I visited a specialist maker of warehouse trucks that sells through dealers. The dealers are losing orders from small warehouses that want pallets moved without a driver. They need a laser-guided autonomous pallet stacker, 200 a year, which a person on foot can also shunt by a tiller.

**Ratings.** 1,400 kg at a 600 mm load centre, 1,600 mm of lift, 24 V. Travel is 1.3 m/s empty, and lifting 115 mm/s laden. It drives forks first only over the last metres to a pallet, and may be slow there.

**Pallets.** 1,200 × 800, taken from the short end. The openings are 100 mm high and run from 72 to 300 mm either side of the middle, with clear floor below. Pallets stand 100 mm apart.

**Buildings.**
- Turning radius at most 1.7 m, width at most 1.15 m, doors 3.1 m high.
- The reflectors are already up, 2.5 to 3.0 m above the floor.
- Upper floors limit the empty truck to 1,150 kg.
- Dry, 5 to 40 °C, level concrete with dips of 4 mm.

**Charging.** It must work three hours between charges at 20 pallets an hour, and charge itself at 60 A. The dock's sprung shoes press with 50 N each on the truck's right side, seen from the drive end. The power shoes are 252 and 290 mm above the floor, the pilot shoe 324.

**Safety and service.** ISO 3691-4 applies. A dealer's fitter with hand tools and a hoist should have the battery out in half an hour.

**Money.** Factory cost should be about 20,000 euros, with little to spend on tooling.

**Shop.** They cut, fold, machine, weld and paint in house. Regional suppliers offer castings, forgings, mouldings, formed plastics, gears, springs, rubber, hydraulics and electronics.

The designer's answer:

## Where the load goes

The rated load is 13.7 kN. A counterbalanced truck with its axle 200 mm behind the fork face would need 1,400 × 800 / 900 = 1,240 kg, acting 900 mm behind that axle, merely to balance. That breaks the 1,150 kg limit. Legs outside the pallet do not fit in 100 mm gaps. So the legs run under the forks, over the clear floor.

The opening fixes the height: an 80 mm roller, a 4 mm gap over the leg and a 6 mm fork top make 90. The forks span 560 mm.

The load's centre is 75 mm behind the roller bogies, toward the drive end, so about 1,300 kg rests on them, plus an estimated 225 kg of truck. That is 760 kg a leg, too much for one 700 kg roller. Each leg therefore ends in a bogie with two, which rocks ±8° so that both carry.

A leg is a solid 90 × 60 bar in S355. At its gusset's toe it sees 7.5 kN × 710 mm / 54,000 mm³ = 99 MPa, before the weld's stress rise.

## Lifting 1,600 under a 3.1 m door

A ram acting directly would stand over 3.3 m high when extended, more than a metre above the mast. One cylinder with an 800 mm stroke and two leaf chains doubles the travel instead, in a one-stage mast 2,112 mm high. A telescopic mast would add rails and rollers for height that nobody needs.

Load and carriage weigh 15 kN, so with its own weight the ram pushes 30.3 kN. On a 60 mm bore that is 107 bar, within the 130 bar supply. The barrel's hoop stress at 130 bar is 13 × 60 / 10 = 78 MPa. The 50 mm rod, taken as a pinned bar 1.9 m long, buckles at about 175 kN. Lifting at 115 mm/s takes 9.8 l/min, or 1.74 kW of oil power, from a 2.2 kW pack.

The load stands 642 mm ahead of the chains, and the carriage rollers are 305 mm apart: 13.7 × 642 / 305 = 29 kN, or 14.5 kN a roller. Welded masts vary in width by up to 3 mm, so the side rollers sit on shims picked from 0 to 3 mm, which leave 0.2 mm of play a side. Machining both weldments would cost more.

Eight M12 bolts hold the mast to a 12 mm bulkhead. The carriage rollers load the mast with 13.7 kN × 642 mm = 8.8 kN·m, over 500 mm between bolt groups: about 4.4 kN on each upper bolt.

## One driven wheel that stays on the floor

One steered, driven wheel stands between two casters. At 90° of lock the truck pivots between its bogies and sweeps 1.51 m. A 45° lock would sweep 1.99 m.

Fixed rigidly, the wheel would lose the floor as its tread wears, because the casters would hold the truck up. So the drive plate slides on two 40 mm columns, 10 mm up and 15 down: 10 for wear, 5 for a dip. Two springs of 28 N/mm, compressed by 53, give 3.0 kN. With the unit's weight the wheel carries 4.1 kN.

The tyre's push acts at the floor, so the lower guide bearings sit low, centred 177 mm above it, and the upper ones at 396. The lower ones take 396 / 219 = 1.8 times that push.

The traction motor stands on the plate, its shaft on the steering axis. A motor that turned with the wheel would twist heavy cables through 180°; here they follow only the suspension.

- **Traction.** 4.8 N·m × 24.9 × 0.94 = 112 N·m at the wheel, or 975 N at the tyre. Rolling at 2% of 2,400 kg needs 470 N.
- **Speed.** 1.3 m/s needs about 2,700 rpm from a 3,000 rpm motor.
- **Brake.** 10 N·m on the motor gives about 2.3 kN at the tyre, or 0.96 m/s² laden.
- **Steering.** Scrubbing the 75 mm tyre takes about 4,100 N × 0.7 × 19 mm = 55 N·m. The servo gives 1.27 × 250 × 0.85 = 270. The large steering gear is also the gear case's lid.

## Three bays behind a skirt

Two upright webs part the drive bay from the battery on the left and the power pack on the right. The battery is lithium iron phosphate, 180 Ah and 60 kg. Lead-acid would add some 85 kg, more than half the mass margin, and dislikes short charges. Continuous laden driving at 1 m/s, twenty full lifts and the electronics need about 1.05 kWh an hour, so three hours take 3.2 of 4.3 kWh.

The charging pod stands out on the right flank, its copper bars at the dock's heights. The pilot bar is shorter, makes contact last, and only then do the others go live.

## Seeing, and being steered by hand

A pole lifts the navigation scanner to about 2.74 m, among the reflectors. The safety scanner hangs upside down over a low guard, its plane 145 mm above the floor.

A second safety scanner toward the forks presses hard on 20,000 euros, so I first left it out. Since forks-first travel may be slow, it is held to 0.3 m/s, with a sensor in each fork tip, horn and lamps. From that speed braking takes about 0.05 m, plus reaction time.

The tiller steers by wire. It is short, with its hand loops centred 300 mm from the pivot, so the operator's feet are close to the guard; by tiller too the truck keeps to 0.3 m/s. A 350 N gas spring at a 40 mm lever gives 14 N·m when the arm is down, against an estimated 9 of weight, so a released arm rises and brakes the truck.

## What 200 a year pays for

Chassis, mast and carriage are laser-cut plate and sawn sections, welded in jigs. After welding, only the bogies' pivot holes and the guide columns' seats are machined. S355 goes where the load runs, S500MC into bulkhead and fork ribs, where it runs hardest, and S235 into the guard.

Hood and deck are vacuum-formed ABS; an injection tool of that size has too few parts to pay for it. That asks for generous radii and routed openings. Only the pod and the two tiller shells are injection-moulded, since they need bosses and screw wells. The gear case is sand-cast ductile iron on one core, with 1.5° of draft.

Motors, brake, bevel set, slewing ring, bearings, rollers, power pack, controllers and scanners are bought.

## Leads and hose

Supply and signal leads climb inside the mast's box posts. One lead follows the carriage over a spring reel. The lift hose makes a single bend of 115 mm radius. Hood and deck carry no leads: stop buttons, beacon, tiller and isolator stand on the chassis, in slots open to the rear.

## Building and opening it

Weld and paint first, then fit bogies, casters and guard. The mast is bolted on, measured, and the carriage shimmed and lowered in from above; the cylinder follows it, and the head plate closes the mast. The drive unit is built on a bench and lowered between the webs; jack screws then load its springs. Power pack, electronics, overhead box and tiller follow. Battery, hood and deck come last, so the battery lifts out with only covers, strap and its own plugs off.

## Check against the brief

- **1,400 kg at 600 mm:** static strength met by estimate, and to be tested; fatigue not shown. Trucks are proof-loaded a third above their rating, here 1.33 × 13.7 = 18.2 kN. The fork ribs alone see about 200 MPa at the heel, but I estimate that a skirt of S235 would yield locally from 14.3 kN, and a bulkhead and ribs of S355 from 14.8 and 14.9. Plate 18.2 / 14.3 = 1.27 times as thick would add about 31 kg to the 115 of skirt and bulkhead, and the ribs have no room to thicken between leg and fork wall. So all three keep their thickness and are of stronger steel: the skirt of S355, good for 14.3 × 355 / 235 = 21.6 kN, the bulkhead of S500MC, for 14.8 × 500 / 355 = 20.8, and the ribs of S500MC too, for 14.9 × 500 / 355 = 21.0. Stronger steel hardly helps a weld against fatigue, though. The welds of skirt, bulkhead, fork heels and leg gussets, and the ribs' square inner corners at the heel, must be worked out for the truck's life at 20 pallets an hour, and reshaped where they fall short.
- **Lift 1,600 mm, 24 V:** met. **115 mm/s laden:** to be tested; pump losses decide.
- **1.3 m/s empty:** met by gearing, even on a tyre worn by 10 mm, at 2,940 of 3,000 rpm.
- **Pallet openings and gaps:** met in size; forks 90 mm high, 100 to 280 mm from the middle. That leaves 10 mm in height and 20 at the outer sides; whether the truck aims that well has to be measured.
- **Turning radius:** met, 1.51 m, and under 1.58 with the tiller down.
- **Width:** met, about 1,007 mm from the left stop button to the contact bars. **Door:** met, 2,768 mm. **Reflectors:** met.
- **Mass:** met, about 1,000 kg by estimate; to be weighed.
- **Floor dips:** met, 5 mm beyond full tread wear. At full droop the wheel load falls to 3.3 kN, and grip rather than the brake may limit stopping. The safety scanner's stopping field must therefore be set from laden stops measured at that wheel load.
- **Three hours' work:** to be tested. **Dock heights:** met. **Shoes' push:** 3 × 50 = 150 N on the pod's 3 mm wall, to be tested with the contacts hot. **60 A:** fuse and contactor are rated above it; contact heating to be tested.
- **5 to 40 °C, battery out in half an hour:** to be tested.
- **ISO 3691-4:** missed toward the forks, and otherwise to be assessed. Forks first, only the tip sensors guard the way. They miss anyone beside the tips, so a second safety scanner must cover the truck's full width on that side, despite its price; where it can see past a carried pallet has to be worked out. It would also stop the truck short of every pallet, so on the way in it must switch to a field that leaves out only the pallets. With the load raised, the casters should lift at about 1.17 m/s², not far above what the brake gives, and the truck should start to heel at about 11% of g sideways. Both are estimates, to be tested. So the safety controller holds the truck to 0.3 m/s both ways unless the forks are down or at travelling height, 200 mm up, which a tilt test must show to be low enough; even a dead stop from that speed can lift its centre by only 0.3² / (2 × 9.81) = 0.005 m, and tipping sideways takes about 0.11² / 2 × 1.7 = 0.010 m, with the centre an estimated 1.7 m up. A broken encoder wire would read as lowered forks, so the lower mast switch, on a core of its own, must see them too before the truck goes faster: one magnet on the carriage faces it with the forks down, a second at travelling height.
- **20,000 euros, little tooling:** not costed; parts, shop hours and the tools for mouldings, formed covers and castings must be priced. The one-stage mast, formed covers, plate weldments and shims serve it; the stronger steel adds to it, and so will the second safety scanner.

The model below still lacks the second safety scanner. I won't release it until that is in, and fatigue and cost are worked out; the stopping field can be set on the first truck, before it drives among people.

design.py (build123d, millimetres) builds the pieces and their assembly, and ends with product, the parts list, where each made piece names the folder of its shop programs. Its other words: bodies: what moves as one, the first standing still; joins: how the copies of a body hold; joints: a tree, each at 0 in the pose drawn; stops: copies that meet at the end of a range; loops: pins that close a linkage; couples: gears, screws, belts and cables; rolls: how it runs on the floor; springs: their two ends; cables: drawn only; order: each copy with the way it comes from, and how far; show: about six seconds of the product at work; along: threaded on before the wire is fixed; carries: the load of its use; yearly: how many are made in a year; spec: the ratings, loads, sizes and flows of such a product; drives: what moves each axis; tools: tool points with their payload. Part 1 of 6:

FILE: design.py
"""Laser-guided autonomous pallet stacker: 1,400 kg at 600 mm, 1,600 mm of lift, 24 V.

x runs to the right, y from the skirt's front toward the forks, z up from the floor.
"""

from functools import cache
from math import acos, asin, atan2, copysign, cos, degrees, pi, radians, sin, tan

from build123d import *


def pair(u):
    return (-u, u)


def grid(us, vs):
    return [(u, v) for u in us for v in vs]


def circle_of(count, diameter, first=0, centre=(0, 0)):
    turns = [radians(first + 360 * k / count) for k in range(count)]
    return [(centre[0] + diameter / 2 * cos(a), centre[1] + diameter / 2 * sin(a)) for a in turns]


def around(centre, places):
    return [(centre[0] + u, centre[1] + v) for u, v in places]


# ---------------------------------------------------------------- sizes

CUT = Mode.SUBTRACT
SIDES = (-1, 1)
PITCH = {3: 0.5, 4: 0.7, 5: 0.8, 6: 1, 8: 1.25, 10: 1.5, 12: 1.75, 16: 2, 18: 1.5}  # ISO coarse threads; the M18 port is fine
PASS = {3: 3.4, 4: 4.5, 5: 5.5, 6: 6.6, 8: 9, 10: 11, 12: 13.5, 16: 17.5}  # ISO 273 clearance holes
COUNTERBORE = {5: 10, 8: 15, 12: 20}
CAP_HEAD = {4: 7, 5: 8.5, 6: 10, 8: 13, 10: 16, 12: 18, 16: 24}  # ISO 4762
WALL, DRAFT, PIN_DRAFT = 3, 2, 1  # mouldings; degrees
LEAD_IN, RUNNING, TIGHT = 0.5, 0.04, 0.01  # chamfer; play and grip, both on the shaft
SEAT_GRIP = 0.02  # bearing seats are N7
END_PLAY, SHIM_T = 0.5, 0.5  # at each end between welded or folded cheeks; shims are picked at assembly
GROMMET, GROMMET_BORE, GROMMET_FLANGE, GROMMET_L = 25, 20, (32, 2), (6, 18)

# Skirt and the recess in its front
WIDTH, CLEARANCE, SKIRT_TOP, SKIRT_T, SKIRT_R = 900, 35, 360, 8, 110
HALF = WIDTH / 2
RECESS_X, RECESS_Z, RECESS_Y, RECESS_T = 292, 165, 50, 5
LEDGE_W, LEDGE_T = 44, 6
BULK_Y, BULK_T = 478, 12
BACK_Y = BULK_Y + BULK_T
WASHER_T = 1.6  # ISO 7089 M6, under each screw that bears on plastic

# Hood, its sunk panel, and the deck on top
HOOD_WALL, HOOD_Y, HOOD_X, HOOD_R, HOOD_EDGE_R = 3, 10, 430, 90, 36
HOOD_LEAN, HOOD_FLARE, HOOD_RISE, HOOD_TOP = 1.3, 3, 12, 968
HOOD_GAP = 1
SUNK_X, SUNK_TOP, SUNK_KNEE, SUNK_DEPTH, SUNK_FOOT, SUNK_FLANK, SUNK_R = 290, 780, 640, 30, 14, 35, 9
HATCH_X, HATCH_Y, HATCH_R = 295, 110, 40
HOOD_SCREW_Y, HOOD_SCREW_Z = 452, (440, 930)
STOP_Y, STOP_Z, BUTTON_HOLE = 330, 800, 22.3
STOP_LEAD_Z = 930
STOP_SLOT, STOP_BRACKET_W, STOP_BRACKET_T, STOP_INSET, STOP_REACH = 34, 50, 5, HOOD_WALL + 0.3, 147.6  # the buttons stay on the chassis when the hood comes off
DECK_WALL, DECK_TOP, DECK_X, DECK_Y, DECK_R, DECK_EDGE_R = 4, 1080, 352, 52, 60, 16
DECK_NOSE, DECK_FLANK, DECK_FLARE = 52, 38, 5  # degrees: the nose from level, the flanks from upright and in plan
DECK_SCREWS = grid(pair(120), (320, 420))
BEACON_AT, BEACON_BASE, BEACON_LENS = (165, 215), (88, 56), (100, 94)
BEACON_FOOT, BEACON_FOOT_T, BEACON_SLOT = (30, 70), 5, 32  # the beacon stays on the chassis when the deck comes off

# Chassis behind the skirt: two webs part the drive bay from the battery bay and the pump bay
WEB_X, WEB_T, WEB_TOP, WEB_KNEE, WEB_Y = 212, 12, 1045, 530, 140
WEB_OUT = WEB_X + WEB_T
WEB_WINDOW, WINDOW_R, TRIM_T, TRIM_LIP = (250, 425, 790, 965), 20, 2, 8
SHELF_Z, SHELF_T, SHELF_Y = 170, 15, 112
SHELF_TOP = SHELF_Z + SHELF_T
CASTER_AT, CASTER_BOLTS, CASTER_D, CASTER_TRAIL = (333, 215), grid(pair(52), pair(38)), 125, 36
TAB_H, TAB_T = 40, 6
TAB_DEPTH = HOOD_WALL + TAB_T / 2
TAB_HALF = (BULK_Y - HOOD_SCREW_Y) / cos(radians(HOOD_FLARE)) - TAB_DEPTH * tan(radians(HOOD_FLARE))
FOOT_T, RAM_FOOT_T, FOOT_SOCKET, PAD_X = 20, 25, 30, (300, 420)
FOOT_TOP = CLEARANCE + FOOT_T

# Support legs, each on a bogie with two rollers 80 x 70 on 6204 bearings
LEG_X, LEG_W, LEG_Z, LEG_H, LEG_Y = 190, 90, 20, 60, (370, 1235)
LEG_TOP = LEG_Z + LEG_H
CHEEK_T, CHEEK_Y, CHEEK_Z = 12, (1110, 1368), (15, 78)
ROLLER_D, ROLLER_W, ROLLER_AXLE = 80, 70, 20
BOGIE_Y, BOGIE_ARM, BOGIE_ROCK, ROCKER_T, ROCKER_H, ROCKER_BUSH = 1335, 52, 8, 8, 40, 23
ROLLER_Y = (BOGIE_Y - BOGIE_ARM, BOGIE_Y + BOGIE_ARM)
ROCKER_X = LEG_W / 2 - END_PLAY - ROCKER_T
ROLLER_WASHER_T = ROCKER_X - ROLLER_W / 2
ROCK_HOLE = round(ROLLER_AXLE + 4 * BOGIE_ARM * sin(radians(BOGIE_ROCK / 2)), 1)
GUSSET_Y, GUSSET_Z = 625, 300

# Guard, safety scanner and its housing
GUARD_X, GUARD_Y, GUARD_R, GUARD_TOP, GUARD_T, GUARD_LID_T, GUARD_BACK_T = 240, -164, 145, 125, 5, 8, 15
GUARD_BOLTS = grid((-170, -60, 60, 170), [80])
GUARD_EDGE_R, BUMPER_T, BUMPER_H = 5, 6, 26
GUARD_NOTCH_X, GUARD_NOTCH_Y, GUARD_NOTCH_R = 60, -110, 5  # under the scanner: dirt falls through it
SCANNER_HALF, SCANNER_Z, SCANNER_ROWS = 52, (130, 195, 270), (215, 250)
SCANNER_LEAD_Z = 232
SCANNER_SCREWS, HAT_SCREWS = grid(pair(35), SCANNER_ROWS), grid(pair(82), SCANNER_ROWS)
HAT_X, HAT_FOOT, HAT_T, HAT_Z = 55, 95, 3, (200, 265)
COWL_X, COWL_Y, COWL_T, COWL_KNEE, COWL_TOP, COWL_FOOT, COWL_WINDOW = 162, -108, 2, 312, 354, 192, (213, 262)
COWL_SCREWS = grid(pair(181), (220, 320))

# Charging pod on the right flank; its own x starts at the skirt
POD_Y, POD_Z, POD_OUT, POD_NECK, POD_CHIN, POD_R, POD_BOSS_T, POD_WELL = (330, 472), (115, 385), 96, 46, 205, 48, 4, 13
POD_SCREWS = grid((356, 446), (232, 318))
CONTACT_Z, CONTACT_L, CONTACT_W, CONTACT_T, CONTACT_STUDS = (252, 290), 90, 24, 6, 30
PILOT_Z, PILOT_L, PILOT_W, PILOT_STUDS = 324, 60, 16, 20
POD_MID = sum(POD_Y) / 2
POD_TERMINALS = grid([POD_MID], (*CONTACT_Z, PILOT_Z))

# Sprung drive plate: it rolls upright on two columns, each with one linear ball bearing on the plate and one 219 lower, near the axle
STEER_Y, PLATE_Z, PLATE_T, PLATE_X, PLATE_Y = 250, 349, 20, 210, (60, 475)
PLATE_TOP = PLATE_Z + PLATE_T
BUMP, DROOP, SPOT_FACE = 10, 15, 1  # the droop covers 10 of tread wear and a dip of 5
COLUMN_AT, COLUMN_D, COLUMN_SPIGOT, COLUMN_SEAT, COLUMN_FLOAT = grid(pair(160), [110]), 40, 25, 44, 20
SLEEVE_D, SLEEVE_L, SLEEVE_FLANGE, SLEEVE_FLANGE_T, SLEEVE_SCREWS = 60, 80, 75, 13, grid(pair(27.5), pair(27.5))
SLEEVE_Z = PLATE_TOP - SLEEVE_FLANGE_T
SILL_T, SILL_Y, SILL_R, SILL_TOP = 20, (58, 150), 175, 115
TUBE_D, TUBE_BORE, TUBE_FLANGE, TUBE_FLANGE_T, TUBE_Z = 74, 44, 94, 24, (SILL_TOP + DROOP, PLATE_Z + SPOT_FACE)
LOW_BEARING_D, LOW_BEARING_Z, GROOVE_62 = 62, TUBE_Z[0] + 7, (65, 2.15)  # DIN 472: diameter and width
SADDLE, SADDLE_T, SADDLE_Y = (75, 150), 12, (85, 305)
SADDLE_TOP = PLATE_TOP + BUMP + SADDLE[1]
SADDLE_Z, SADDLE_SCREWS = SADDLE_TOP - SADDLE_T, grid((105, 285), (410, 487))
# Each spring has 28 N/mm, and its jack screw winds it on to 1.5 kN: with the unit's weight 4.1 kN on the wheel, which leaves the casters 3.3 kN empty
SPRING_AT, SPRING_D, SPRING_WIRE, SPRING_COILS, SPRING_FREE, SPRING_FITTED = grid(pair(166), [STEER_Y]), 58, 7, 6.5, 140, 87
SPRING_SEAT_Z, GUIDE_D, GUIDE_L, GUIDE_FLANGE_T = PLATE_TOP - 3, 42, 40, 10
JACK_L, JACK_SOCKET, JACK_SOCKET_D = 100, 12, 12.5
SPRING_TOP = SPRING_SEAT_Z + SPRING_FITTED
JACK_TIP = SPRING_TOP + GUIDE_FLANGE_T - JACK_SOCKET
END_WASHER_D, END_WASHER_T = 32, 4
GROOVE_25, GROOVE_35 = (23.9, 1.3), (33, 1.6)  # DIN 471: diameter and width

# Gear case: spur stage 17 to 59, spiral bevel stage 6 to 43; its own origin is on the steering axis
WHEEL_D, WHEEL_W, WHEEL_WEB, WHEEL_PILOT, WHEEL_BOLTS = 230, 75, (10, 22), 45, circle_of(5, 76, 90)
AXLE_Z = WHEEL_D / 2
SPUR_MODULE, SPUR_TEETH, BEVEL_TEETH, BEVEL_FACE = 2, (17, 59), (6, 43), (46, 68)
NECK_X = SPUR_MODULE * sum(SPUR_TEETH) / 2
TRACTION_RATIO, TRACTION_TORQUE = SPUR_TEETH[1] / SPUR_TEETH[0] * BEVEL_TEETH[1] / BEVEL_TEETH[0], 4.8  # N m at the motor
DRUM_D, DRUM_X, DRUM_ROOM, DRUM_FLOOR, DRUM_BOSS, DRUM_REGISTER, REGISTER_L = 178, (40, 116), 144, 51, (82, 75), 150, 9
NECK_SECTION, NECK_CORE, NECK_CLEAR = (32, 42), 37, 43
PAN_Z, PAN_FLOOR, PAN_SEAT, PAN_SEAT_D, PAN_OUT, PAN_IN = (238, 294), 248, 246, 80, (47, 80), (28, 64)
CASE_DRAFT, CASE_FILLET = 1.5, 5
COVER_SCREWS, COVER_T, COVER_BOSS = circle_of(6, 163), 10, (76, 45)
LID_SCREWS = [(NECK_X + 72 * cos(radians(a)), 72 * sin(radians(a))) for a in (45, -45, 105, -105)] + circle_of(3, 75)[1:]
# Both dowels are pressed into the lid: one places it in a reamed hole of the case, the other clocks it in a slot that points at that hole
LID_DOWELS, DOWEL_D, DOWEL_DEPTH, DOWEL_SLOT = grid([NECK_X], pair(72)), 6, 12, 7
DOWEL_SLOT_W = DOWEL_D + RUNNING
RETAINER_D, RETAINER_T, RETAINER_SCREWS, RETAINER_NIP = 76, 4, [at for at in circle_of(6, 62) if abs(at[1]) > 1], 0.3
SEAL, WHEEL_SEAL, END_CAP_T = (40, 55, 8), (50, 72, 8), 8  # DIN 3760
MOUTH_ANGLE, SEAL_MOUTH, CUP_MOUTH = 30, 2, 1  # the cone that leads a seal or a cup into its seat: degrees from the axis, and its lengths
SEAL_BOSS_D, SEAL_BOSS_X, LAND_CONE = 90, 38, (3.5, 1.3)  # the shaft's land enters the lip by a cone: length and rise
WHEEL_SEAL_X = (SEAL_BOSS_X + SEAL_MOUTH, SEAL_BOSS_X + SEAL_MOUTH + WHEEL_SEAL[2])
OIL_FILLER, OIL_DRAIN, OIL_LEVEL = (118, -30), 64, 262  # in the lid; in the cover, below the axle; in the pan's wall, where the spur wheel dips
# Tapered roller bearings to ISO 355: bore, outside, width, cone's width, cup's width
TAPER = {30204: (20, 47, 15.25, 14, 12), 32007: (35, 62, 18, 18, 14), 32008: (40, 68, 19, 19, 14.5)}
BALL = {6204: (20, 47, 14), 6005: (25, 47, 12), 6007: (35, 62, 14)}
# The wheel's bearings stand back to back, the crown wheel between them: their load centres are 85 apart
FLANGE_D, FLANGE_X, INNER_CONE_X, CROWN_L, CROWN_HUB, CROWN_BACK = 100, 34, 52, 43, 52, 103
INNER_SHOULDER, OUTER_SHOULDER, SHAFT_WASHER = 60, 55, (45, 6)
# A spacer bears on each cone's small end, within the bearing maker's abutment diameter, and keeps hub and shims clear of the cage
INNER_ABUTMENT, OUTER_ABUTMENT, CAGE_ROOM, SPACER_COLLAR = 46, 41, 4.5, (45, 3)
CROWN_X = INNER_CONE_X + TAPER[32008][2]
HUB_X = (CROWN_X + CAGE_ROOM + SHIM_T, CROWN_X + CAGE_ROOM + SHIM_T + CROWN_L)
OUTER_CUP_X = HUB_X[1] + SHIM_T + SPACER_COLLAR[1] + CAGE_ROOM
OUTER_CONE_X = OUTER_CUP_X + TAPER[32007][2]
NECK_CONE_Z = 193
NECK_CUP_Z = NECK_CONE_Z + TAPER[30204][2] - TAPER[30204][4]
RETAINER_Z = PAN_SEAT + RETAINER_NIP
SPUR_HUB_Z = RETAINER_Z + TAPER[30204][2] - TAPER[30204][4]
CONE_SPACER_Z = (NECK_CONE_Z + TAPER[30204][3], SPUR_HUB_Z - TAPER[30204][3] - SHIM_T)
SPUR_Z, SPUR_HUB = (257, 277), 34
PINION_NECK, PINION_TOP, MOTOR_SHAFT, PINION_BORE_L, PINION_PIN_Z = 28, 338, 19, 36, 328
KEYS = {6: (6, 3.5, 2.8), 12: (8, 5, 3.3)}  # DIN 6885 by width: height, depth in the shaft, depth in the hub
CROWN_KEY, SPUR_KEY, STEER_KEY = (12, 40, sum(HUB_X) / 2 - 1), (6, 20, 263), (6, 28, 312)  # width, length, middle

# Steering: 22 to 110, behind a 50 to 1 planetary head
STEER_MODULE, STEER_TEETH, STEER_GEAR_T, STEER_HEAD, STEER_RANGE = 3, (22, 110), 25, 50, 90
STEER_RATIO, SERVO_TORQUE = STEER_HEAD * STEER_TEETH[1] / STEER_TEETH[0], 1.27  # N m at the motor
GEAR_TOP = PAN_Z[1] + STEER_GEAR_T
STEER_AT, ENCODER_AT = circle_of(4, STEER_MODULE * sum(STEER_TEETH), 45, (0, STEER_Y))[:2]
STEER_PINION_Z, STEER_HUB, STEER_SHAFT, ENCODER_SHAFT = (292, 321, 342), 40, 22, 12
HEAD_PILOT, HEAD_FLANGE, HEAD_SCREWS = 80, 90, circle_of(4, 100, 45)
RING_D, RING_H, RING_INNER_SCREWS, RING_OUTER_SCREWS = (90, 148, 210), 28, circle_of(8, 112, 22.5), circle_of(8, 187, 22.5, (0, STEER_Y))
RING_REGISTER = 2  # each ring sits in a recess, which centres the case under the motor
RING_FOOT, RING_HEAD = GEAR_TOP - RING_REGISTER, PLATE_Z + RING_REGISTER
OIL_SEAL_Z = RING_FOOT - SEAL_MOUTH - SEAL[2]
DOG_R, DOG_L, DOG_W, DOG_H, DOG_SCREWS, HOME_GAP = 138, 48, 25, 20, grid([0], pair(13)), 2
STEER_STOP = radians(STEER_RANGE + 3) + asin((DOG_W + CAP_HEAD[16]) / 2 / DOG_R)
STEER_STOPS = grid(pair(DOG_R * sin(STEER_STOP)), [STEER_Y - DOG_R * cos(STEER_STOP)])
MOTOR_D, MOTOR_L, MOTOR_PILOT, MOTOR_FLANGE, MOTOR_SCREWS, BRAKE_H = 160, 270, 95, (220, 12), circle_of(4, 195, 45), 52
MOTOR_TOP = PLATE_TOP + MOTOR_L
BRAKE_SCREWS = circle_of(3, 112, 30)

# Mast: each column is a channel with a cable post beside it
MAST_X, MAST_TOP, CHANNEL, POST, TIE_T = 365, 2100, (125, 55, 18), (50, 60, 3, 6), 15
TIE_Y = BACK_Y + TIE_T
MAST_Y = TIE_Y + CHANNEL[0] / 2
POST_X, POST_HOLES = MAST_X + POST[0] / 2, (940, 1960)
LOW_TIE, MID_TIE, TOP_TIE, HEAD_T = (340, 460), (780, 1000), (1880, MAST_TOP), 12
LOW_BOLTS, MID_BOLTS = grid(pair(320), (370, 430)), grid(pair(320), (830, 970))
HEAD_BOLTS, SLING_HOLES = pair(40), grid(pair(260), [595])
RAIL_X, RAIL_T = (230, 282), 6
SWITCH_X, SWITCH_Z, SWITCH_SCREW = 263, (400, 1300, 1995), 30
WIRE_AT, WIRE_SCREWS, WIRE_LUG_Z = (-240, 392), grid(pair(26), pair(42)), 478
REEL_AT, REEL_D, REEL_W, REEL_FOOT_T, REEL_SCREWS, REEL_PLUG = (160, 2030), 130, 80, 5, grid(pair(47), pair(45)), (140, 2010)
SCREEN_X, SCREEN_T, SCREEN_GAP, SCREEN_R, SCREEN_SCREWS = 410, 8, 3, 10, grid(pair(POST_X), (1130, 1455, 1780))

# Lift: a single-acting cylinder, bore 60 and rod 50, and two leaf chains
LIFT, TRAVEL_LIFT, PAYLOAD, LOAD_CENTRE = 1600, 200, 1400, 600
RAM_Y, ROD_D, BARREL_D, BARREL_WALL, BARREL_Z, PORT_Z, PORT_D = 570, 50, 70, 5, (125, 1040), 104, 18
BORE = BARREL_D - 2 * BARREL_WALL
WELD_BEVEL, GLAND_SEAT, SEAT_FOOT, SEAL_LEAD_IN = (4, 2.5), 63, 980, 20  # depth and width at each side of the girth weld; the bored mouth, and how low it runs; degrees
PISTON_Z, COLLAR_D, COLLAR_Z, GLAND_TOP, GLAND_SCREWS = (135, 160), 100, (1005, BARREL_Z[1]), 1065, circle_of(6, 83)
GLAND_Z, ROD_FOOT, ROD_THREAD = PISTON_Z[1] + LIFT / 2, PISTON_Z[1] - 4, 28
PORT_FACE, PORT_Y = 30, 4 - BARREL_D / 2
PISTON_SEAL, PISTON_RING, WIPER, BREATHER_Z = (52, 138, 144), (22, 1.9), (56, 1057, 1061), 1048
PISTON_BAND, ROD_BAND, BAND_GAP = (55, 147.3, 157), (55, 1022, 1037.2), 0.6  # grooves for guide tape to ISO 10766; on the diameter, metal stays so far from metal
CROSSHEAD, CROSSHEAD_Z, ROD_TOP, PULLEY_Z, PULLEY_AXLE = 70, (1075, 1165), 1100, 1130, BALL[6007][0]
PULLEY_W, PULLEY_D, TREAD_D, CHAIN_X, CHAIN_D, SPACER_D = 38, 104, 80, 75, 15, 42
TREAD_W, FLANGE_FLARE = 28, 2  # an LH0846 chain is 23.8 over its pins, and ISO 4347 asks for 25 between the flanges
PULLEY_X = (CHAIN_X - PULLEY_W / 2, CHAIN_X + PULLEY_W / 2)
CHAIN_R = (TREAD_D + CHAIN_D) / 2
STEADY_Z, STEADY_T, STEADY_X, ANCHOR_Z, ANCHOR_T, ANCHOR_HEAD = 860, 20, 150, 140, 25, 65
NUT_WINDOW, NUT_WINDOW_Z = 60, (805, 905)
STEADY_BORE, CAP_D, CAP_X, CAP_T, CAP_SCREWS = BARREL_D + 0.6, 86, 53, 20, grid(pair(45), [STEADY_Z + STEADY_T / 2])

# Carriage and forks, 1150 x 180 x 60 and 560 across
CARRIAGE_X, CARRIAGE_Y, CARRIAGE_T, CARRIAGE_TOP, CARRIAGE_WINDOW = 340, 640, 20, 600, (230, 360, 520)
FORK_FACE = CARRIAGE_Y + CARRIAGE_T
FORK_L, FORK_W, FORK_H, FORK_TOP, FORK_T, FORK_BEND, NOSE_L, NOSE_W, NOSE_H, NOSE_T = 1150, 180, 60, 90, 6, 8, 120, 70, 40, 4
FORK_TIP = FORK_FACE + FORK_L
RIB_X, RIB_T, RIB_Y, RIB_TOP = 60, 15, 560, 330
SIDE_X, SIDE_Y, SIDE_TOP = 284, 515, MAST_TOP - LIFT
MAST_ROLLER_D, MAST_STUB, MAST_ROLLERS = 88.4, 45, ((MAST_Y - 0.25, 135), (MAST_Y + 0.25, 440))
# A side roller sits in a pocket of each stub, on shims that are picked from 0 to 3 to leave it its play where the welded mast is narrowest
STUB_FACE, THRUST_POCKET, THRUST_FLOOR, THRUST_SHIM_T, THRUST_SHIM_BORE, THRUST_PLAY = 39, 45, 23, 1.5, 35, 0.2
THRUST_H, THRUST_CROWN, THRUST_SCREWS, THRUST_SINK, THRUST_THREAD = 16, 18, grid([0], pair(14.5)), 5, 12
THRUST_FOOT, THRUST_REACH = THRUST_FLOOR + THRUST_SHIM_T, MAST_X - CHANNEL[2] - SIDE_X - CARRIAGE_T - THRUST_PLAY
THRUST_TOP = THRUST_FOOT + THRUST_H
CAMERA, CAMERA_Z, CAMERA_SCREWS = (90, 40), 250, grid(pair(20), pair(29))
NOSE_INSET, CLAMP_Z, CLAMP_SCREW, CLAMP_SEAT = 3, 320, 11, CARRIAGE_Y - 10
CLAMP_SCREWS = around((REEL_AT[0], CLAMP_Z), grid(pair(CLAMP_SCREW), [0]))
REEL_LEAD_D, REEL_LEAD_Y, RIB_HOLE = 8, 617, (600, 105)
TIP_SENSOR_Y, TIP_SENSOR_Z = FORK_TIP - NOSE_INSET - 0.5, FORK_TOP - FORK_T - NOSE_H / 2

# Battery, power pack and controllers
BATTERY_X, BATTERY_Y, BATTERY_H = (-400, -232), (121, 468), 540
BATTERY_TOP = SHELF_TOP + BATTERY_H
FENCE_T, FENCE_H, FENCE_GAP = 4, 30, 2
STRAP_Y, STRAP_T, STRAP_H, STRAP_SCREWS, STRAP_BOLTS = (240, 340), 3, 48, grid((262, 318), [BATTERY_TOP + 34]), grid((-360, -290), [290])
PACK_AT, PACK_Z, PACK_W, PACK_BOLTS = (292, 310), (230, 500, 570, 780), 130, grid((265, 355), [535])
HOSE_AT, HOSE_D, HOSE_R, HOSE_GROMMET = (335, 440), 14, 115, (28, 36)  # EN 853 1SN DN8 and its least bend; the grommet passes a crimped end
PANEL_T, PANEL_Z, PANEL_SCREWS = 8, (575, 935), grid(pair(WEB_X + WEB_T / 2), (595, 915))
PANEL_FACE = WEB_Y - PANEL_T
SIGNAL_Y, BUMPER_LEAD_X = 80, GUARD_X + BUMPER_T / 2  # these leads run in the right bay, clear of the battery's way out
CHARGE_D, CHARGE_X, CLIP_D, CLIP_FOOT, CLIP_T = 10, (347, 395), 16, 16, 3  # the charging leads, minus and plus, and the clips that hold them to the bulkhead
CLIPS = grid(CHARGE_X, (470, 755))
CLIP_SCREWS = around((CLIP_FOOT, 0), CLIPS)
HOSE_HOLE, SIGNAL_HOLE = (HOSE_AT[1], PORT_Z + 4), (SIGNAL_Y, SCANNER_LEAD_Z)
BULKHEAD_HOLES = grid(pair(POST_X), POST_HOLES[:1]) + grid(pair(112), [LOW_TIE[1] + 40])
ISOLATOR_AT, ISOLATOR, ISOLATOR_SCREWS, ISOLATOR_STROKE, ISOLATOR_LEAD_Z = (0, 400), (90, 60, 120), grid(pair(34), [0]), 8, 969

# Tiller; arm and head have their origin on the pitch pin
TILLER_Y, TILLER_Z, TILLER_SWIVEL, TILLER_PITCH = 220, 1265, 60, 85
BRIDGE_T, BRIDGE_Y, BRIDGE_H, BRIDGE_SCREWS = 6, (142, 470), 76, grid((175, 415), [1018])
BRIDGE_SHIM_T, BRIDGE_SHIM_Z = 3, (1003, WEB_TOP)  # picked from 1.5 to 4.5, to the welded webs' width
BRIDGE_TOP = DECK_TOP - DECK_WALL
TILLER_FOOT_D, TILLER_FOOT_T, TILLER_CONE, TILLER_NECK, TILLER_SCREWS = 156, 12, (126, 112), 1200, circle_of(4, 141, 45)
DECK_SLOT = TILLER_FOOT_D + 4
SPINDLE_END, SPINDLE_STEP, SPINDLE_BORE, SPINDLE_HEAD, YOKE_SCREWS, SWIVEL_STOP_R = 1034, 1120, 14, (70, 1211), circle_of(4, 50, 45), 45
SWIVEL_STOP = radians(TILLER_SWIVEL) + 2 * asin(CAP_HEAD[8] / 2 / SWIVEL_STOP_R)
SWIVEL_STOPS = grid(pair(SWIVEL_STOP_R * sin(SWIVEL_STOP)), [SWIVEL_STOP_R * cos(SWIVEL_STOP)])
ANGLE_SCREWS, SENSOR_BORE, SENSOR_HUB = grid([0], pair(38)), 24, 34
YOKE_X, YOKE_T, YOKE_HALF, YOKE_TOP = 51.5, 6, 56, 54
ARM, ARM_Z, ARM_PIN, ARM_BUSH, ARM_SLOT = (100, 50, 4, 8), (-25, 335), 12, 14, (26, 112)
REST_PIN, GAS_TOP, GAS_PIN_D = ((ARM[1] + ARM_PIN) / 2, 38), (10, 175), 10
GAS_FOOT = tuple(Vector(-REST_PIN[0], 35).rotate(Axis.Z, TILLER_PITCH))[:2]
YOKE_PINS = [(0, 0), REST_PIN, GAS_FOOT]
ZONE_R = 44  # there a switch in the arm meets the yoke's cheek below 14 and above 80 degrees of pitch, and the truck brakes
HEAD_ROWS = [(160, 56, 31), (190, 62, 38), (240, 66, 44), (330, 64, 47), (390, 60, 47), (436, 58, 47)]  # height, half width, half depth
LOOP_D, LOOP_R, LOOP_CENTRE, LOOP_SLOPE = 28, 70, (159, 300), 12
WING, WING_T = [(40, 182), (120, 194), (172, 222, 14), (160, 250, 14), (112, 262, 30), (70, 335), (40, 335)], 40
HEAD_FLAT, HEAD_TOP, HEAD_CORNER = 44, HEAD_ROWS[-1][0], 14
ARM_SCREWS, SHELL_SCREWS, HEAD_BUTTONS = grid(pair(28), (215, 300)), grid(pair(92), [238]) + grid(pair(44), [362]), grid(pair(16), (358, 390))
LOOP_SCREWS = grid(pair(LOOP_CENTRE[0] + LOOP_R), [LOOP_CENTRE[1]])
THROTTLE_AT, THROTTLE_X, PAD_HALF, PAD_Z = (-26, 415), (63, 112), 57, (343, 450)
THROTTLE_SCREWS, THROTTLE_SEAT = grid(pair(14), [394]), -20
PAD_PIN, PAD_SWING, PAD_GAP, KNUCKLE_X = (21, 445.5), 4, 8, 8
BEACON_SCREWS, BEACON_Z = circle_of(2, 50, 90, BEACON_AT), BRIDGE_TOP + BEACON_FOOT_T

# Overhead box, lamps and pole
BOX_Y, BOX_Z, BOX_R, BOX_T, BOX_BACK_T = 290, (1832, 2124), 25, 2, 3
BOX_INSIDE = BACK_Y - BOX_BACK_T
BOX_BOLTS, BRACKET_BOLTS = grid(pair(335), (1905, 2070)), grid(pair(45), [2065])
BOX_TAB, BOX_TAB_T = (30, 28), 4
LID_SCREWS_AT = grid((-380, 0, 380), (BOX_Z[0] + BOX_T + BOX_TAB[1] / 2, BOX_Z[1] - BOX_T - BOX_TAB[1] / 2))
DISPLAY_Z, DISPLAY, DISPLAY_GLASS, DISPLAY_CUT = 1970, (226, 96), (204, 58), (200, 74)
DISPLAY_SCREWS = grid(pair(107), (DISPLAY_Z - 42, DISPLAY_Z + 42))
CONTROLS, CONTROL_D = grid((220, 294), (2037, 1946)), 40
LAMP_X, LAMP_D, LAMP_BASE, LAMP_H = 388, 74, 22, 136
POLE_Y, POLE_D, POLE_WALL, POLE_TOP, POLE_FLANGE, POLE_FLANGE_T, POLE_SCREWS = 385, 50, 3, 2600, 108, 6, grid(pair(40), pair(40))
BRACKET_X, BRACKET_T, BRACKET_DROP = 70, 6, 85
NAV, NAV_HEAD = (106, 104), (62, 58)
AERIAL_X, AERIAL_Z, AERIAL = 58, 2372, (28, 185)
AERIAL_LEAD_Z = AERIAL_Z - 45
HORN_AT, HORN_D, HORN_H, HORN_NOSE = (-70, 370), 44, 30, 10  # it sounds down through the box's floor
BOARD, BOARD_AT, BOARD_LIFT = (120, 80), (20, 1925), 12
BOARD_HOLES = grid(pair(BOARD[0] / 2 - 5), pair(BOARD[1] / 2 - 5))

# Cased electronics. For each: the y of the wall that carries it, its middle, its width, height and depth (toward -y),
# and its sockets: on the top or bottom at an x and so far from the wall, or on the face at an x and z
UNIT_FLANGE, SOCKET_L, NEAR, FAR = 3, 8, 12, 32
UNITS = {
    "traction": (PANEL_FACE, (-110, 690), (170, 130, 68), {"plus": ("top", -35, FAR), "minus": ("top", -175, FAR), "link": ("bottom", -45, FAR), "u": ("bottom", -80, FAR), "v": ("bottom", -96, FAR),
                                                            "w": ("bottom", -112, FAR), "encoder": ("bottom", -140, NEAR), "signal": ("bottom", -160, NEAR)}),
    "pump": (PANEL_FACE, (120, 670), (130, 100, 58), {"plus": ("top", 62, FAR), "link": ("bottom", 75, FAR), "a": ("bottom", 115, FAR), "b": ("bottom", 140, FAR), "signal": ("bottom", 175, NEAR),
                                                      "converter": ("top", 125, FAR), "charge": ("top", 165, FAR), "steering": ("bottom", 66, NEAR)}),
    "fuse": (PANEL_FACE, (-145, 895), (80, 34, 42), {"in": ("top", -172, FAR), "out": ("top", -120, FAR)}),
    "contactor": (PANEL_FACE, (-20, 870), (70, 80, 66), {"in": ("top", 4, FAR), "traction": ("bottom", -35, FAR), "pump": ("bottom", 8, FAR), "steering": ("top", -42, NEAR),
                                                         "coil": ("top", -20, NEAR), "mirror": ("top", -20, FAR), "inlet": ("face", -42, 895), "outlet": ("face", -42, 845)}),
    "precharge": (PANEL_FACE, (-120, 825), (50, 30, 22), {"inlet": ("face", -135, 825), "outlet": ("face", -105, 825)}),
    "converter": (PANEL_FACE, (125, 870), (100, 70, 42), {"in": ("top", 140, FAR), "minus": ("bottom", 125, FAR), "box": ("top", 165, FAR), "io": ("top", 165, NEAR)}),
    "cutout": (WEB_Y, (125, 870), (70, 80, -66), {"in": ("top", 125, -52), "out": ("top", 100, -22), "converter": ("top", 140, -NEAR), "charge": ("face", 145, 897),
                                                  "coil": ("face", 97, 852), "mirror": ("face", 97, 878)}),
    "steering": (WEB_Y, (75, 775), (140, 70, -45), {"supply": ("top", 15, -FAR), "signal": ("top", 45, -FAR), "home": ("bottom", 15, -NEAR), "minus": ("bottom", 66, -FAR), "encoder": ("bottom", 84, -FAR),
                                                    "u": ("bottom", 104, -FAR), "v": ("bottom", 120, -FAR), "w": ("bottom", 136, -FAR)}),
    "charge": (BULK_Y, (CHARGE_X[1], 660), (46, 70, 56), {"in": ("top", CHARGE_X[1], CLIP_D / 2), "out": ("bottom", CHARGE_X[1], CLIP_D / 2), "coil": ("face", CHARGE_X[1], 660)}),
    "io": (BULK_Y, (0, 840), (300, 110, 45), {
        "trunk": ("face", -137, 878), "left stop": ("face", -117, 878), "battery": ("face", -100, 812), "traction": ("face", -40, 820), "brake": ("face", 0, 815), "speed": ("face", 14, 845),
        "cutout coil": ("face", 97, 852), "cutout mirror": ("face", 97, 878), "pump": ("face", 117, 802), "charge": ("face", 117, 826), "bumper": ("face", 117, 852), "right stop": ("face", 117, 878),
        "valve": ("face", 137, 802), "pilot": ("face", 137, 826), "scanner": ("face", 137, 852),
        "angle": ("bottom", -140, 23), "height": ("bottom", -112, 23), "switches": ("bottom", 112, 23),
        "mirror": ("top", -95, 23), "coil": ("top", -75, 23), "tiller": ("top", -55, 23), "swivel": ("top", 72, 23), "steering": ("top", 95, 23), "supply": ("top", 120, 23), "beacon": ("top", 140, 23)}),
    "hub": (CARRIAGE_Y, (0, 165), (60, 40, 16), {"reel": ("bottom", 22, 8), "right fork": ("bottom", 0, 8), "left fork": ("bottom", -22, 8), "camera": ("top", 22, 8)}),
    "computer": (BOX_INSIDE, (-200, 1975), (190, 130, 66), {"camera": ("face", -125, REEL_PLUG[1]), "safety": ("bottom", -160, 37), "board": ("bottom", -120, 50), "scanner": ("top", -130, FAR),
                                                            "aerial": ("top", -170, FAR), "display": ("top", -250, FAR)}),
    "safety": (BOX_INSIDE, (255, 1990), (120, 130, 84), {"supply": ("bottom", 295, 37), "trunk": ("bottom", 272, 62), "computer": ("bottom", 250, 37), "board": ("bottom", 215, 50), "tips": ("top", 215, 37),
                                                         **{k: ("face", *place) for k, place in enumerate(CONTROLS)}})}
ON_PANEL, BEHIND_PANEL, ON_BULKHEAD = ["traction", "pump", "fuse", "contactor", "precharge", "converter"], ["steering", "cutout"], ["io", "charge"]
BOARD_PLUGS = {"supply": (42, -28), "signal": (-42, -28), "left lamp": (-42, 28), "right lamp": (42, 28), "horn": (0, 28)}


# ---------------------------------------------------------------- features that many pieces share

def level(z):
    """Sketch plane with x and y, looking up."""
    return Plane.XY.offset(z)


def front(y):
    """Sketch plane with x and z; it extrudes toward -y."""
    return Plane.XZ.offset(-y)


def flank(x):
    """Sketch plane with y and z; it extrudes toward +x."""
    return Plane.YZ.offset(x)


def outline(plane, corners):
    """A sketch through corners (u, v) or (u, v, radius)."""
    if sum(a[0] * b[1] - b[0] * a[1] for a, b in zip(corners, corners[1:] + corners[:1])) < 0:
        corners = corners[::-1]
    with BuildSketch(plane) as sketch:
        Polygon(*[c[:2] for c in corners], align=None)
        for u, v, radius in (c for c in corners if len(c) > 2 and c[2]):
            fillet(sketch.vertices().sort_by_distance((u, v, 0))[0], radius)
    return sketch.sketch


def oblong(plane, u0, u1, v0, v1, radius=0):
    return outline(plane, [(u0, v0, radius), (u1, v0, radius), (u1, v1, radius), (u0, v1, radius)])


def disc(d):
    with BuildSketch() as sketch:
        Circle(d / 2)
    return sketch.sketch


def both_sides(corners):
    """The right half of an outline, and its mirror image."""
    return corners + [(-c[0], *c[1:]) for c in corners[::-1]]


def bent(plane, path, t, radius):
    """The section of bent sheet: path is one face, the metal lies to its left, radius is the inner one."""
    ways = [(Vector(*b) - Vector(*a)).normalized() for a, b in zip(path, path[1:])]
    near, far = [], []
    for point, before, after in zip(path, ways[:1] + ways, ways + ways[-1:]):
        turn = before.cross(after).Z
        shift = Vector(0, 0, 1).cross(before + after) * (t / (1 + before.dot(after)))
        radii = (0, 0) if abs(turn) < 1e-9 else (radius + t, radius) if turn > 0 else (radius, radius + t)
        near.append((*point, radii[0]))
        far.append((point[0] + shift.X, point[1] + shift.Y, radii[1]))
    return outline(plane, near + far[::-1])


def block(x0, x1, y0, y1, z0, z1, mode=Mode.ADD):
    with Locations(((x0 + x1) / 2, (y0 + y1) / 2, (z0 + z1) / 2)):
        Box(abs(x1 - x0), abs(y1 - y0), abs(z1 - z0), mode=mode)


def rounds(axis, d, start, end, places=((0, 0),), mode=Mode.ADD):
    """Cylinders along an axis; each place gives the other two coordinates in the order x, y, z."""
    plane = {"x": flank, "y": front, "z": level}[axis]((start + end) / 2)
    with Locations(plane), Locations(*places):
        Cylinder(d / 2, abs(end - start), mode=mode)


def holes(axis, d, start, end, places=((0, 0),)):
    rounds(axis, d, start, end, places, CUT)


def pins(plane, d, length, places, sense=1, mode=Mode.ADD):
    """Drafted round bosses or holes that start on a plane with that diameter, and grow (sense 1) or shrink (-1) along its normal."""
    with Locations(plane), Locations(*places):
        Cone(d / 2, d / 2 + sense * length * tan(radians(PIN_DRAFT)), length, align=(Align.CENTER, Align.CENTER, Align.MIN), mode=mode)


def spun(steps, bores=(), edge=LEAD_IN):
    """The half section of a turned piece. steps and bores: (diameter, from z, to z), rising; outer corners are chamfered."""
    outer = [(d / 2, z) for d, *ends in steps for z in ends]
    inner = [(d / 2, z) for d, *ends in bores or [(0, steps[0][1], steps[-1][2])] for z in ends]
    ring, corners = [Vector(*p) for p in outer + inner[::-1]], []
    for before, at, after in zip(ring[-1:] + ring, ring, ring[1:] + ring[:1]):
        a, b = at - before, after - at
        sharp = edge and at.X > 0 and a.cross(b).Z > 0 and min(a.length, b.length) > 3 * edge
        corners += [at - a.normalized() * edge, at + b.normalized() * edge] if sharp else [at]
    return outline(Plane.XZ, [(p.X, p.Y) for p in corners])


def slanted(origin, normal, x_dir=None):
    return Plane(origin=origin, x_dir=x_dir, z_dir=normal)


def mouth(origin, into, d, length):
    """The cone at the entry of a seat of that diameter."""
    with Locations(slanted(origin, into)):
        Cone(d / 2 + length * tan(radians(MOUTH_ANGLE)), d / 2, length, align=(Align.CENTER, Align.CENTER, Align.MIN), mode=CUT)


def turned(steps, bores=(), edge=LEAD_IN, mode=Mode.ADD):
    revolve(spun(steps, bores, edge), Axis.Z, mode=mode)


def grooved(d, length, groove, width, inside):
    """Steps of a pin about its middle, with a groove for a retaining ring at each end; inside: between the rings."""
    a, b = inside / 2, inside / 2 + width
    return [(d, -length / 2, -b), (groove, -b, -a), (d, -a, a), (groove, a, b), (d, b, length / 2)]


@cache
def tooth_gaps(module, teeth):
    """What a hob takes from round an involute wheel: 20 degrees, a tooth on +x, each tooth a tenth of the module thin."""
    pitch = module * teeth / 2
    base, root, tip = pitch * cos(radians(20)), pitch - 1.25 * module, pitch + 1.2 * module
    involute = lambda r: tan(acos(min(base / r, 1))) - acos(min(base / r, 1))
    half = lambda r: (pi / 2 - 0.1) * module / (2 * pitch) + involute(pitch) - involute(r)
    at = lambda r, a: (r * cos(a), r * sin(a))
    radii, edges = [max(base, root), (max(base, root) + tip) / 2, tip], []
    for middle in (2 * pi * k / teeth for k in range(teeth)):
        edges += [Edge.make_three_point_arc(*(at(r, middle + side * half(r)) for r in radii)) for side in SIDES]
        edges += [Edge.make_line(*(at(r, middle + side * half(r)) for r in (root, base))) for side in SIDES if base > root]
        edges.append(Edge.make_line(*(at(tip, middle + side * half(tip)) for side in SIDES)))
        edges.append(Edge.make_line(at(root, middle + half(root)), at(root, middle + 2 * pi / teeth - half(root))))
    return Face(Wire.make_circle(tip + module), [Wire(edges)])


def cut_teeth(module, teeth, z0, z1):
    extrude(Pos(0, 0, z0 - 1) * tooth_gaps(module, teeth), z1 - z0 + 2, dir=(0, 0, 1), mode=CUT)


def hub_keyway(width, bore, z0, z1, side=1):
    block(0, side * (bore / 2 + KEYS[width][2]), -width / 2, width / 2, z0, z1, CUT)


def key_sketch(key, shaft):
    """The outline of a parallel key on the floor of its seat, on the +x side of a shaft along z."""
    width, length, middle = key
    with BuildSketch(flank(shaft / 2 - KEYS[width][1])) as seat:
        with Locations((0, middle)):
            SlotOverall(length, width, rotation=90)
    return seat.sketch


def ears(*units):
    """Where four screws hold each cased unit: on flanges at its left and right."""
    return [at for unit in units for _, middle, (w, h, _), _ in [UNITS[unit]] for at in around(middle, grid(pair(w / 2 + 7), pair(h / 2 - 8)))]


def toward(direction, points):
    """Places whose z looks that way."""
    normal = Vector(*(int(direction[0] + "1") * (direction[1] == axis) for axis in "xyz"))
    return [slanted(point, normal, (0, 0, 1) if direction[1] == "x" else (1, 0, 0)).location for point in points]


def on(direction, where, places):
    """The same, on the face that lies at that x, y or z."""
    k = "xyz".index(direction[1])
    return toward(direction, [(*place[:k], where, *place[k:]) for place in places])


def outward(x, places):
    """On both flanks, looking out."""
    return on("-x", -x, places) + on("+x", x, places)


def inward(x, places):
    return on("+x", -x, places) + on("-x", x, places)


# ---------------------------------------------------------------- hood and deck

HOOD_SLOPE = slanted((0, 0, HOOD_TOP), (0, -sin(radians(HOOD_RISE)), cos(radians(HOOD_RISE))), (1, 0, 0))
DECK_SEAT = HOOD_SLOPE.offset(HOOD_GAP / 2)


def hood_x(y, z):
    """Half the hood's width at that place."""
    return HOOD_X + (y - HOOD_Y - HOOD_R) * tan(radians(HOOD_FLARE)) - (z - SKIRT_TOP) * tan(radians(HOOD_LEAN))


def hood_flank(side, y, z):
    """The hood's outer side face at that place, looking out."""
    normal = Vector(side, -tan(radians(HOOD_FLARE)), tan(radians(HOOD_LEAN)))
    return slanted((side * hood_x(y, z), y, z), normal, Vector(0, 0, 1).cross(normal))


@cache
def hood_form(inset, low, rear):
    """The hood as a solid, that far inside its skin."""
    face = HOOD_Y + inset
    with BuildPart() as form:
        block(-WIDTH, WIDTH, face, rear, low, 2 * HOOD_TOP)
        for plane in (HOOD_SLOPE, *(hood_flank(side, STOP_Y, STOP_Z) for side in SIDES)):
            split(bisect_by=plane.offset(-inset), keep=Keep.BOTTOM)
        fillet(form.faces().sort_by(Axis.Y)[0].edges().sort_by(Edge.length.fget)[:2], HOOD_R - inset)
        fillet(form.faces().sort_by(Axis.Z)[-1].edges().sort_by(Axis.Y)[:-1], HOOD_EDGE_R - inset)
        with BuildPart(mode=CUT) as panel:
            block(-HALF, HALF, face - SUNK_R, face + 2 * SUNK_DEPTH, low - SUNK_R, HOOD_TOP)
            knee = (0, HOOD_Y + SUNK_DEPTH, SUNK_KNEE)
            walls = [slanted(knee, (0, SUNK_TOP - SUNK_KNEE, SUNK_DEPTH)), slanted(knee, (0, SUNK_KNEE - SKIRT_TOP, SUNK_FOOT - SUNK_DEPTH))]
            walls += [slanted((side * SUNK_X, HOOD_Y, 0), (side, tan(radians(SUNK_FLANK)), 0)) for side in SIDES]
            for plane in walls:
                split(bisect_by=plane.offset(inset), keep=Keep.BOTTOM)
            fillet([e for e in panel.edges() if abs(e.center().X) > 1 and e.center().Y > face and e.center().Z > low], SUNK_R + inset)
        face_of_hood = form.faces().filter_by(Axis.Y).sort_by(Axis.Y)[0]
        fillet([e for e in face_of_hood.edges() if abs(e.center().X) < SUNK_X + SUNK_R and low < e.center().Z < SUNK_TOP + 6 * SUNK_R], SUNK_R - inset)
    return form.part


def make_hood():
    rear = BULK_Y - HOOD_GAP
    with BuildPart() as hood:
        add(hood_form(0, SKIRT_TOP + HOOD_GAP, rear))
        add(hood_form(HOOD_WALL, SKIRT_TOP - 10, rear + 10), mode=CUT)
        extrude(oblong(level(SUNK_TOP), -HATCH_X, HATCH_X, HATCH_Y, 2 * BULK_Y, HATCH_R), HOOD_TOP, mode=CUT)
        for side in SIDES:
            with Locations(*[hood_flank(side, HOOD_SCREW_Y, z) for z in HOOD_SCREW_Z]):
                Cylinder(4, 4 * HOOD_WALL, mode=CUT)
        with BuildSketch(flank(0)) as slot:  # open to the rear, so that the hood slides off past the stop buttons
            SlotCenterPoint((BULK_Y, STOP_Z), (STOP_Y, STOP_Z), STOP_SLOT)
        extrude(slot.sketch, HALF, both=True, mode=CUT)
    return hood.part

def on_deck(x, y):
    """A place on the deck's level top, in the deck's own coordinates, which lie on the hood's slope."""
    return DECK_SEAT.to_local_coords(slanted((x, y, DECK_TOP), (0, 0, 1), (1, 0, 0)).origin)


DECK_UP = Vector(0, sin(radians(HOOD_RISE)), cos(radians(HOOD_RISE)))
DECK_LENGTH = round(on_deck(0, BULK_Y - 3 * HOOD_GAP).Y)


@cache
def deck_form(inset, low, rear):
    """The deck as a solid, that far inside its skin."""
    nose, lean = radians(DECK_NOSE - HOOD_RISE), radians(DECK_FLANK)
    walls = [slanted((0, DECK_Y, 0), (0, -sin(nose), cos(nose)))]
    walls += [slanted((side * DECK_X, DECK_Y, 0), (side, -tan(radians(DECK_FLARE)), tan(lean))) for side in SIDES]
    with BuildPart() as form:
        block(-WIDTH, WIDTH, -HALF, rear, low - DECK_R, 2 * DECK_R)
        for plane in walls:
            split(bisect_by=plane.offset(-inset), keep=Keep.BOTTOM)
        fillet([e for e in form.edges() if e.center().Y < DECK_LENGTH / 3 and abs(e.center().X) > 1 and abs((e % 0).Z) > 0.1], DECK_R - inset)
        split(bisect_by=slanted(on_deck(0, 0), DECK_UP).offset(-inset), keep=Keep.BOTTOM)
        fillet(form.faces().filter_by(lambda f: f.normal_at().dot(DECK_UP) > 0.999)[0].edges().sort_by(Axis.Y)[:-1], DECK_EDGE_R - inset)
        split(bisect_by=level(low), keep=Keep.TOP)
    return form.part


DECK_SLOTS = [(0, TILLER_Y, DECK_SLOT), (BEACON_AT[0], BEACON_AT[1] - BEACON_FOOT[1] / 2, BEACON_SLOT)]


def make_deck():
    with BuildPart() as deck:
        add(deck_form(0, 0, DECK_LENGTH))
        add(deck_form(DECK_WALL, -5, DECK_LENGTH + 5), mode=CUT)
        for x, y, d in DECK_SLOTS + [(*at, 8) for at in DECK_SCREWS]:
            with Locations(slanted(on_deck(x, y), DECK_UP)):
                Cylinder(d / 2, 4 * DECK_WALL, mode=CUT)
        for x, y, width in DECK_SLOTS:  # open to the rear, so that it slides off past tiller, isolator and beacon
            extrude(oblong(slanted(on_deck(x, y), DECK_UP, (1, 0, 0)), *pair(width / 2), 0, BULK_Y), 2 * DECK_WALL, both=True, mode=CUT)
    return deck.part


# ---------------------------------------------------------------- chassis weldment

def make_skirt():
    with BuildPart() as skirt:
        path = [(-HALF, BULK_Y), (-HALF, 0), (HALF, 0), (HALF, BULK_Y)]
        extrude(bent(level(CLEARANCE), path, SKIRT_T, SKIRT_R - SKIRT_T), SKIRT_TOP - CLEARANCE)
        extrude(oblong(front(SKIRT_T), -RECESS_X, RECESS_X, RECESS_Z, 2 * SKIRT_TOP, RECESS_T), SKIRT_T, mode=CUT)
        holes("y", PASS[10], 0, SKIRT_T, GUARD_BOLTS)
        holes("y", 9, 0, SKIRT_T, [(BUMPER_LEAD_X, CLEARANCE + BUMPER_H / 2)])
        holes("x", 6, HALF - SKIRT_T, HALF, POD_SCREWS)
        holes("x", GROMMET, HALF - SKIRT_T, HALF, POD_TERMINALS)
    return skirt.part


def make_ledge():
    """It closes the skirt under the hood's edge."""
    out, start = HALF - SKIRT_T, RECESS_X + RECESS_T
    with BuildPart() as ledge:
        corners = [(start, SKIRT_T), (out, SKIRT_T, SKIRT_R - SKIRT_T), (out, BULK_Y), (HALF - LEDGE_W, BULK_Y), (HALF - LEDGE_W, LEDGE_W, SKIRT_R - LEDGE_W), (start, LEDGE_W)]
        extrude(outline(level(0), corners), LEDGE_T / 2, both=True)
    return ledge.part


def make_recess_panel():
    out, back, zone = RECESS_X + RECESS_T, RECESS_Y + RECESS_T, 2 * RECESS_T
    with BuildPart() as panel:
        sides = [(out, SKIRT_T), (out, back), (-out, back), (-out, SKIRT_T)]
        extrude(bent(level(RECESS_Z + zone), sides, RECESS_T, RECESS_T), SKIRT_TOP - RECESS_Z - zone)
        sill = [(SKIRT_T, RECESS_Z - RECESS_T), (back, RECESS_Z - RECESS_T), (back, RECESS_Z + 4 * zone)]
        extrude(bent(flank(0), sill, RECESS_T, RECESS_T), RECESS_X - zone, both=True)
        holes("y", 5, RECESS_Y, back, HAT_SCREWS + COWL_SCREWS)
        holes("y", GROMMET, RECESS_Y, back, [(0, SCANNER_LEAD_Z)])
    return panel.part


def make_bulkhead():
    shoulder = round(HOOD_TOP + BULK_Y * tan(radians(HOOD_RISE)))
    half = [(HALF, CLEARANCE), (HALF, SKIRT_TOP), (round(hood_x(BULK_Y, shoulder)), shoulder, HOOD_EDGE_R), (DECK_X + 38, shoulder), (DECK_X + 26, DECK_TOP)]
    with BuildPart() as bulkhead:
        extrude(outline(front(BACK_Y), both_sides(half)), BULK_T)
        for x in pair(LEG_X):
            block(x - LEG_W / 2 - 0.1, x + LEG_W / 2 + 0.1, BULK_Y, BACK_Y, 0, LEG_TOP, CUT)
        holes("y", PASS[12], BULK_Y, BACK_Y, LOW_BOLTS + MID_BOLTS)
        holes("y", 30, BULK_Y, BACK_Y, [(0, PORT_Z)])
        holes("y", GROMMET, BULK_Y, BACK_Y, BULKHEAD_HOLES)
        holes("y", 5, BULK_Y, BACK_Y, ears(*ON_BULKHEAD) + CLIP_SCREWS)
    return bulkhead.part


def make_web():
    back, sill = RECESS_Y + RECESS_T, RECESS_Z - RECESS_T
    corners = [(SKIRT_T, LEG_TOP), (BULK_Y, LEG_TOP), (BULK_Y, WEB_TOP), (WEB_Y, WEB_TOP, 10), (WEB_Y, WEB_KNEE + 20, 10), (back, WEB_KNEE + 10, 10), (back, sill), (SKIRT_T, sill)]
    with BuildPart() as web:
        extrude(outline(flank(0), corners), WEB_T)
        extrude(oblong(flank(0), *WEB_WINDOW, WINDOW_R), WEB_T, mode=CUT)
        holes("x", GROMMET, 0, WEB_T, [SIGNAL_HOLE])
        holes("x", HOSE_GROMMET[1], 0, WEB_T, [HOSE_HOLE])
        holes("x", PASS[10], 0, WEB_T, SADDLE_SCREWS + BRIDGE_SCREWS)  # the bridge's M8 screws have room for the weldment's spread
        holes("x", 10, 0, WEB_T, PACK_BOLTS)
        holes("x", 8, 0, WEB_T, STRAP_SCREWS)
        holes("y", 6, WEB_Y, WEB_Y + 17, [(WEB_T / 2, z) for x, z in PANEL_SCREWS if x > 0])
    return web.part


def make_shelf():
    """A caster hangs under it; the battery stands on the left one."""
    with BuildPart() as shelf:
        extrude(oblong(level(0), WEB_OUT, HALF - SKIRT_T, SHELF_Y, BULK_Y), SHELF_T / 2, both=True)
        holes("z", 10, -SHELF_T, SHELF_T, around(CASTER_AT, CASTER_BOLTS))
        holes("z", 50, -SHELF_T, SHELF_T, [HOSE_AT])
    return shelf.part


def make_leg():
    with BuildPart() as leg:
        extrude(oblong(front(LEG_Y[1]), -LEG_W / 2, LEG_W / 2, LEG_Z, LEG_TOP), LEG_Y[1] - LEG_Y[0])
    return leg.part


def make_leg_cheek():
    """The bogie rocks on the small hole; its front axle ends in the large one, which limits the rocking."""
    (y0, y1), (z0, z1) = CHEEK_Y, CHEEK_Z
    with BuildPart() as cheek:
        extrude(outline(flank(0), [(y0, LEG_Z + 10, 8), (LEG_Y[1], z0), (y1, z0, 22), (y1, z1, 30), (LEG_Y[1], z1), (y0, LEG_TOP - 10, 8)]), CHEEK_T / 2, both=True)
        holes("x", ROLLER_AXLE, -CHEEK_T, CHEEK_T, [(BOGIE_Y, ROLLER_D / 2)])
        holes("x", ROCK_HOLE, -CHEEK_T, CHEEK_T, [(ROLLER_Y[0], ROLLER_D / 2)])
        holes("z", 6, ROLLER_D / 2, z1, [(0, BOGIE_Y)])
    return cheek.part


def make_leg_gusset():
    with BuildPart() as gusset:
        corners = [(BACK_Y, LEG_TOP), (GUSSET_Y, LEG_TOP), (GUSSET_Y, LEG_TOP + 20), (BACK_Y + 20, GUSSET_Z), (BACK_Y, GUSSET_Z)]
        extrude(outline(flank(0), corners), WEB_T / 2, both=True)
    return gusset.part


FOOT_END = RAM_Y + 45


def make_ram_foot():
    wing, waist = LEG_X - LEG_W / 2, RIB_Y - 10
    with BuildPart() as foot:
        extrude(outline(level(FOOT_TOP - RAM_FOOT_T), both_sides([(wing, BACK_Y), (wing, waist), (wing - 50, waist, 10), (40, FOOT_END, 10)])), RAM_FOOT_T)
        holes("z", FOOT_SOCKET + 0.5, 0, FOOT_TOP, [(0, RAM_Y)])
        holes("y", 8, RAM_Y, FOOT_END, [(0, CLEARANCE + FOOT_T / 2)])
    return foot.part


def make_mast_pad():
    """The mast stands on it; a jack goes under it."""
    half, end = (PAD_X[1] - PAD_X[0]) / 2, TIE_Y + CHANNEL[0]
    with BuildPart() as pad:
        extrude(outline(level(CLEARANCE), both_sides([(half, BACK_Y), (half, end, 12)])), FOOT_T)
    return pad.part


def make_hood_tab():
    """Its ends are bevelled to the hood's flare, so that it stands flat on the bulkhead on either side; welded along its inner edge only."""
    bevel = TAB_T / 2 * tan(radians(HOOD_FLARE))
    with BuildPart() as tab:
        extrude(outline(front(0), both_sides([(TAB_HALF - bevel, -HOOD_WALL - TAB_T), (TAB_HALF + bevel, -HOOD_WALL)])), TAB_H / 2, both=True)
        holes("z", 6, -HOOD_WALL - TAB_T, 0)
    return tab.part


def make_stop_bracket():
    """Welded along its rear edge; it carries a stop button and closes the hood's slot from behind."""
    half = STOP_BRACKET_W / 2
    with BuildPart() as bracket:
        extrude(outline(level(-STOP_BRACKET_T), [(-half, -half, 12), (STOP_REACH, -half), (STOP_REACH, half), (-half, half, 12)]), STOP_BRACKET_T)
        holes("z", BUTTON_HOLE, -STOP_BRACKET_T, 0)
    return bracket.part


def make_bogie_rocker():
    with BuildPart() as rocker:
        extrude(oblong(flank(0), *pair(BOGIE_ARM + ROCKER_H / 2), *pair(ROCKER_H / 2), 16), ROCKER_T / 2, both=True)
        holes("x", ROCKER_BUSH, -ROCKER_T, ROCKER_T)
        holes("x", ROLLER_AXLE, -ROCKER_T, ROCKER_T, grid(pair(BOGIE_ARM), [0]))
        holes("z", 4, 0, ROCKER_H / 2, grid([0], pair(BOGIE_ARM)))
    return rocker.part


def make_roller_axle():
    """Three to a leg: two carry the rollers, and the bogie rocks on the third."""
    length = LEG_W + 2 * CHEEK_T
    with BuildPart() as axle:
        turned([(ROLLER_AXLE - RUNNING / 2, -length / 2, length / 2)], edge=1)
    return axle.part


def make_roller_washer():
    with BuildPart() as washer:
        extrude(disc(ROLLER_AXLE + 7), ROLLER_WASHER_T)
        holes("z", ROLLER_AXLE + 0.5, 0, ROLLER_WASHER_T)
    return washer.part


# ---------------------------------------------------------------- guard, scanner mount, charging pod

def guard_line(out):
    return [(-GUARD_X - out, 0), (-GUARD_X - out, GUARD_Y - out), (GUARD_X + out, GUARD_Y - out), (GUARD_X + out, 0)]
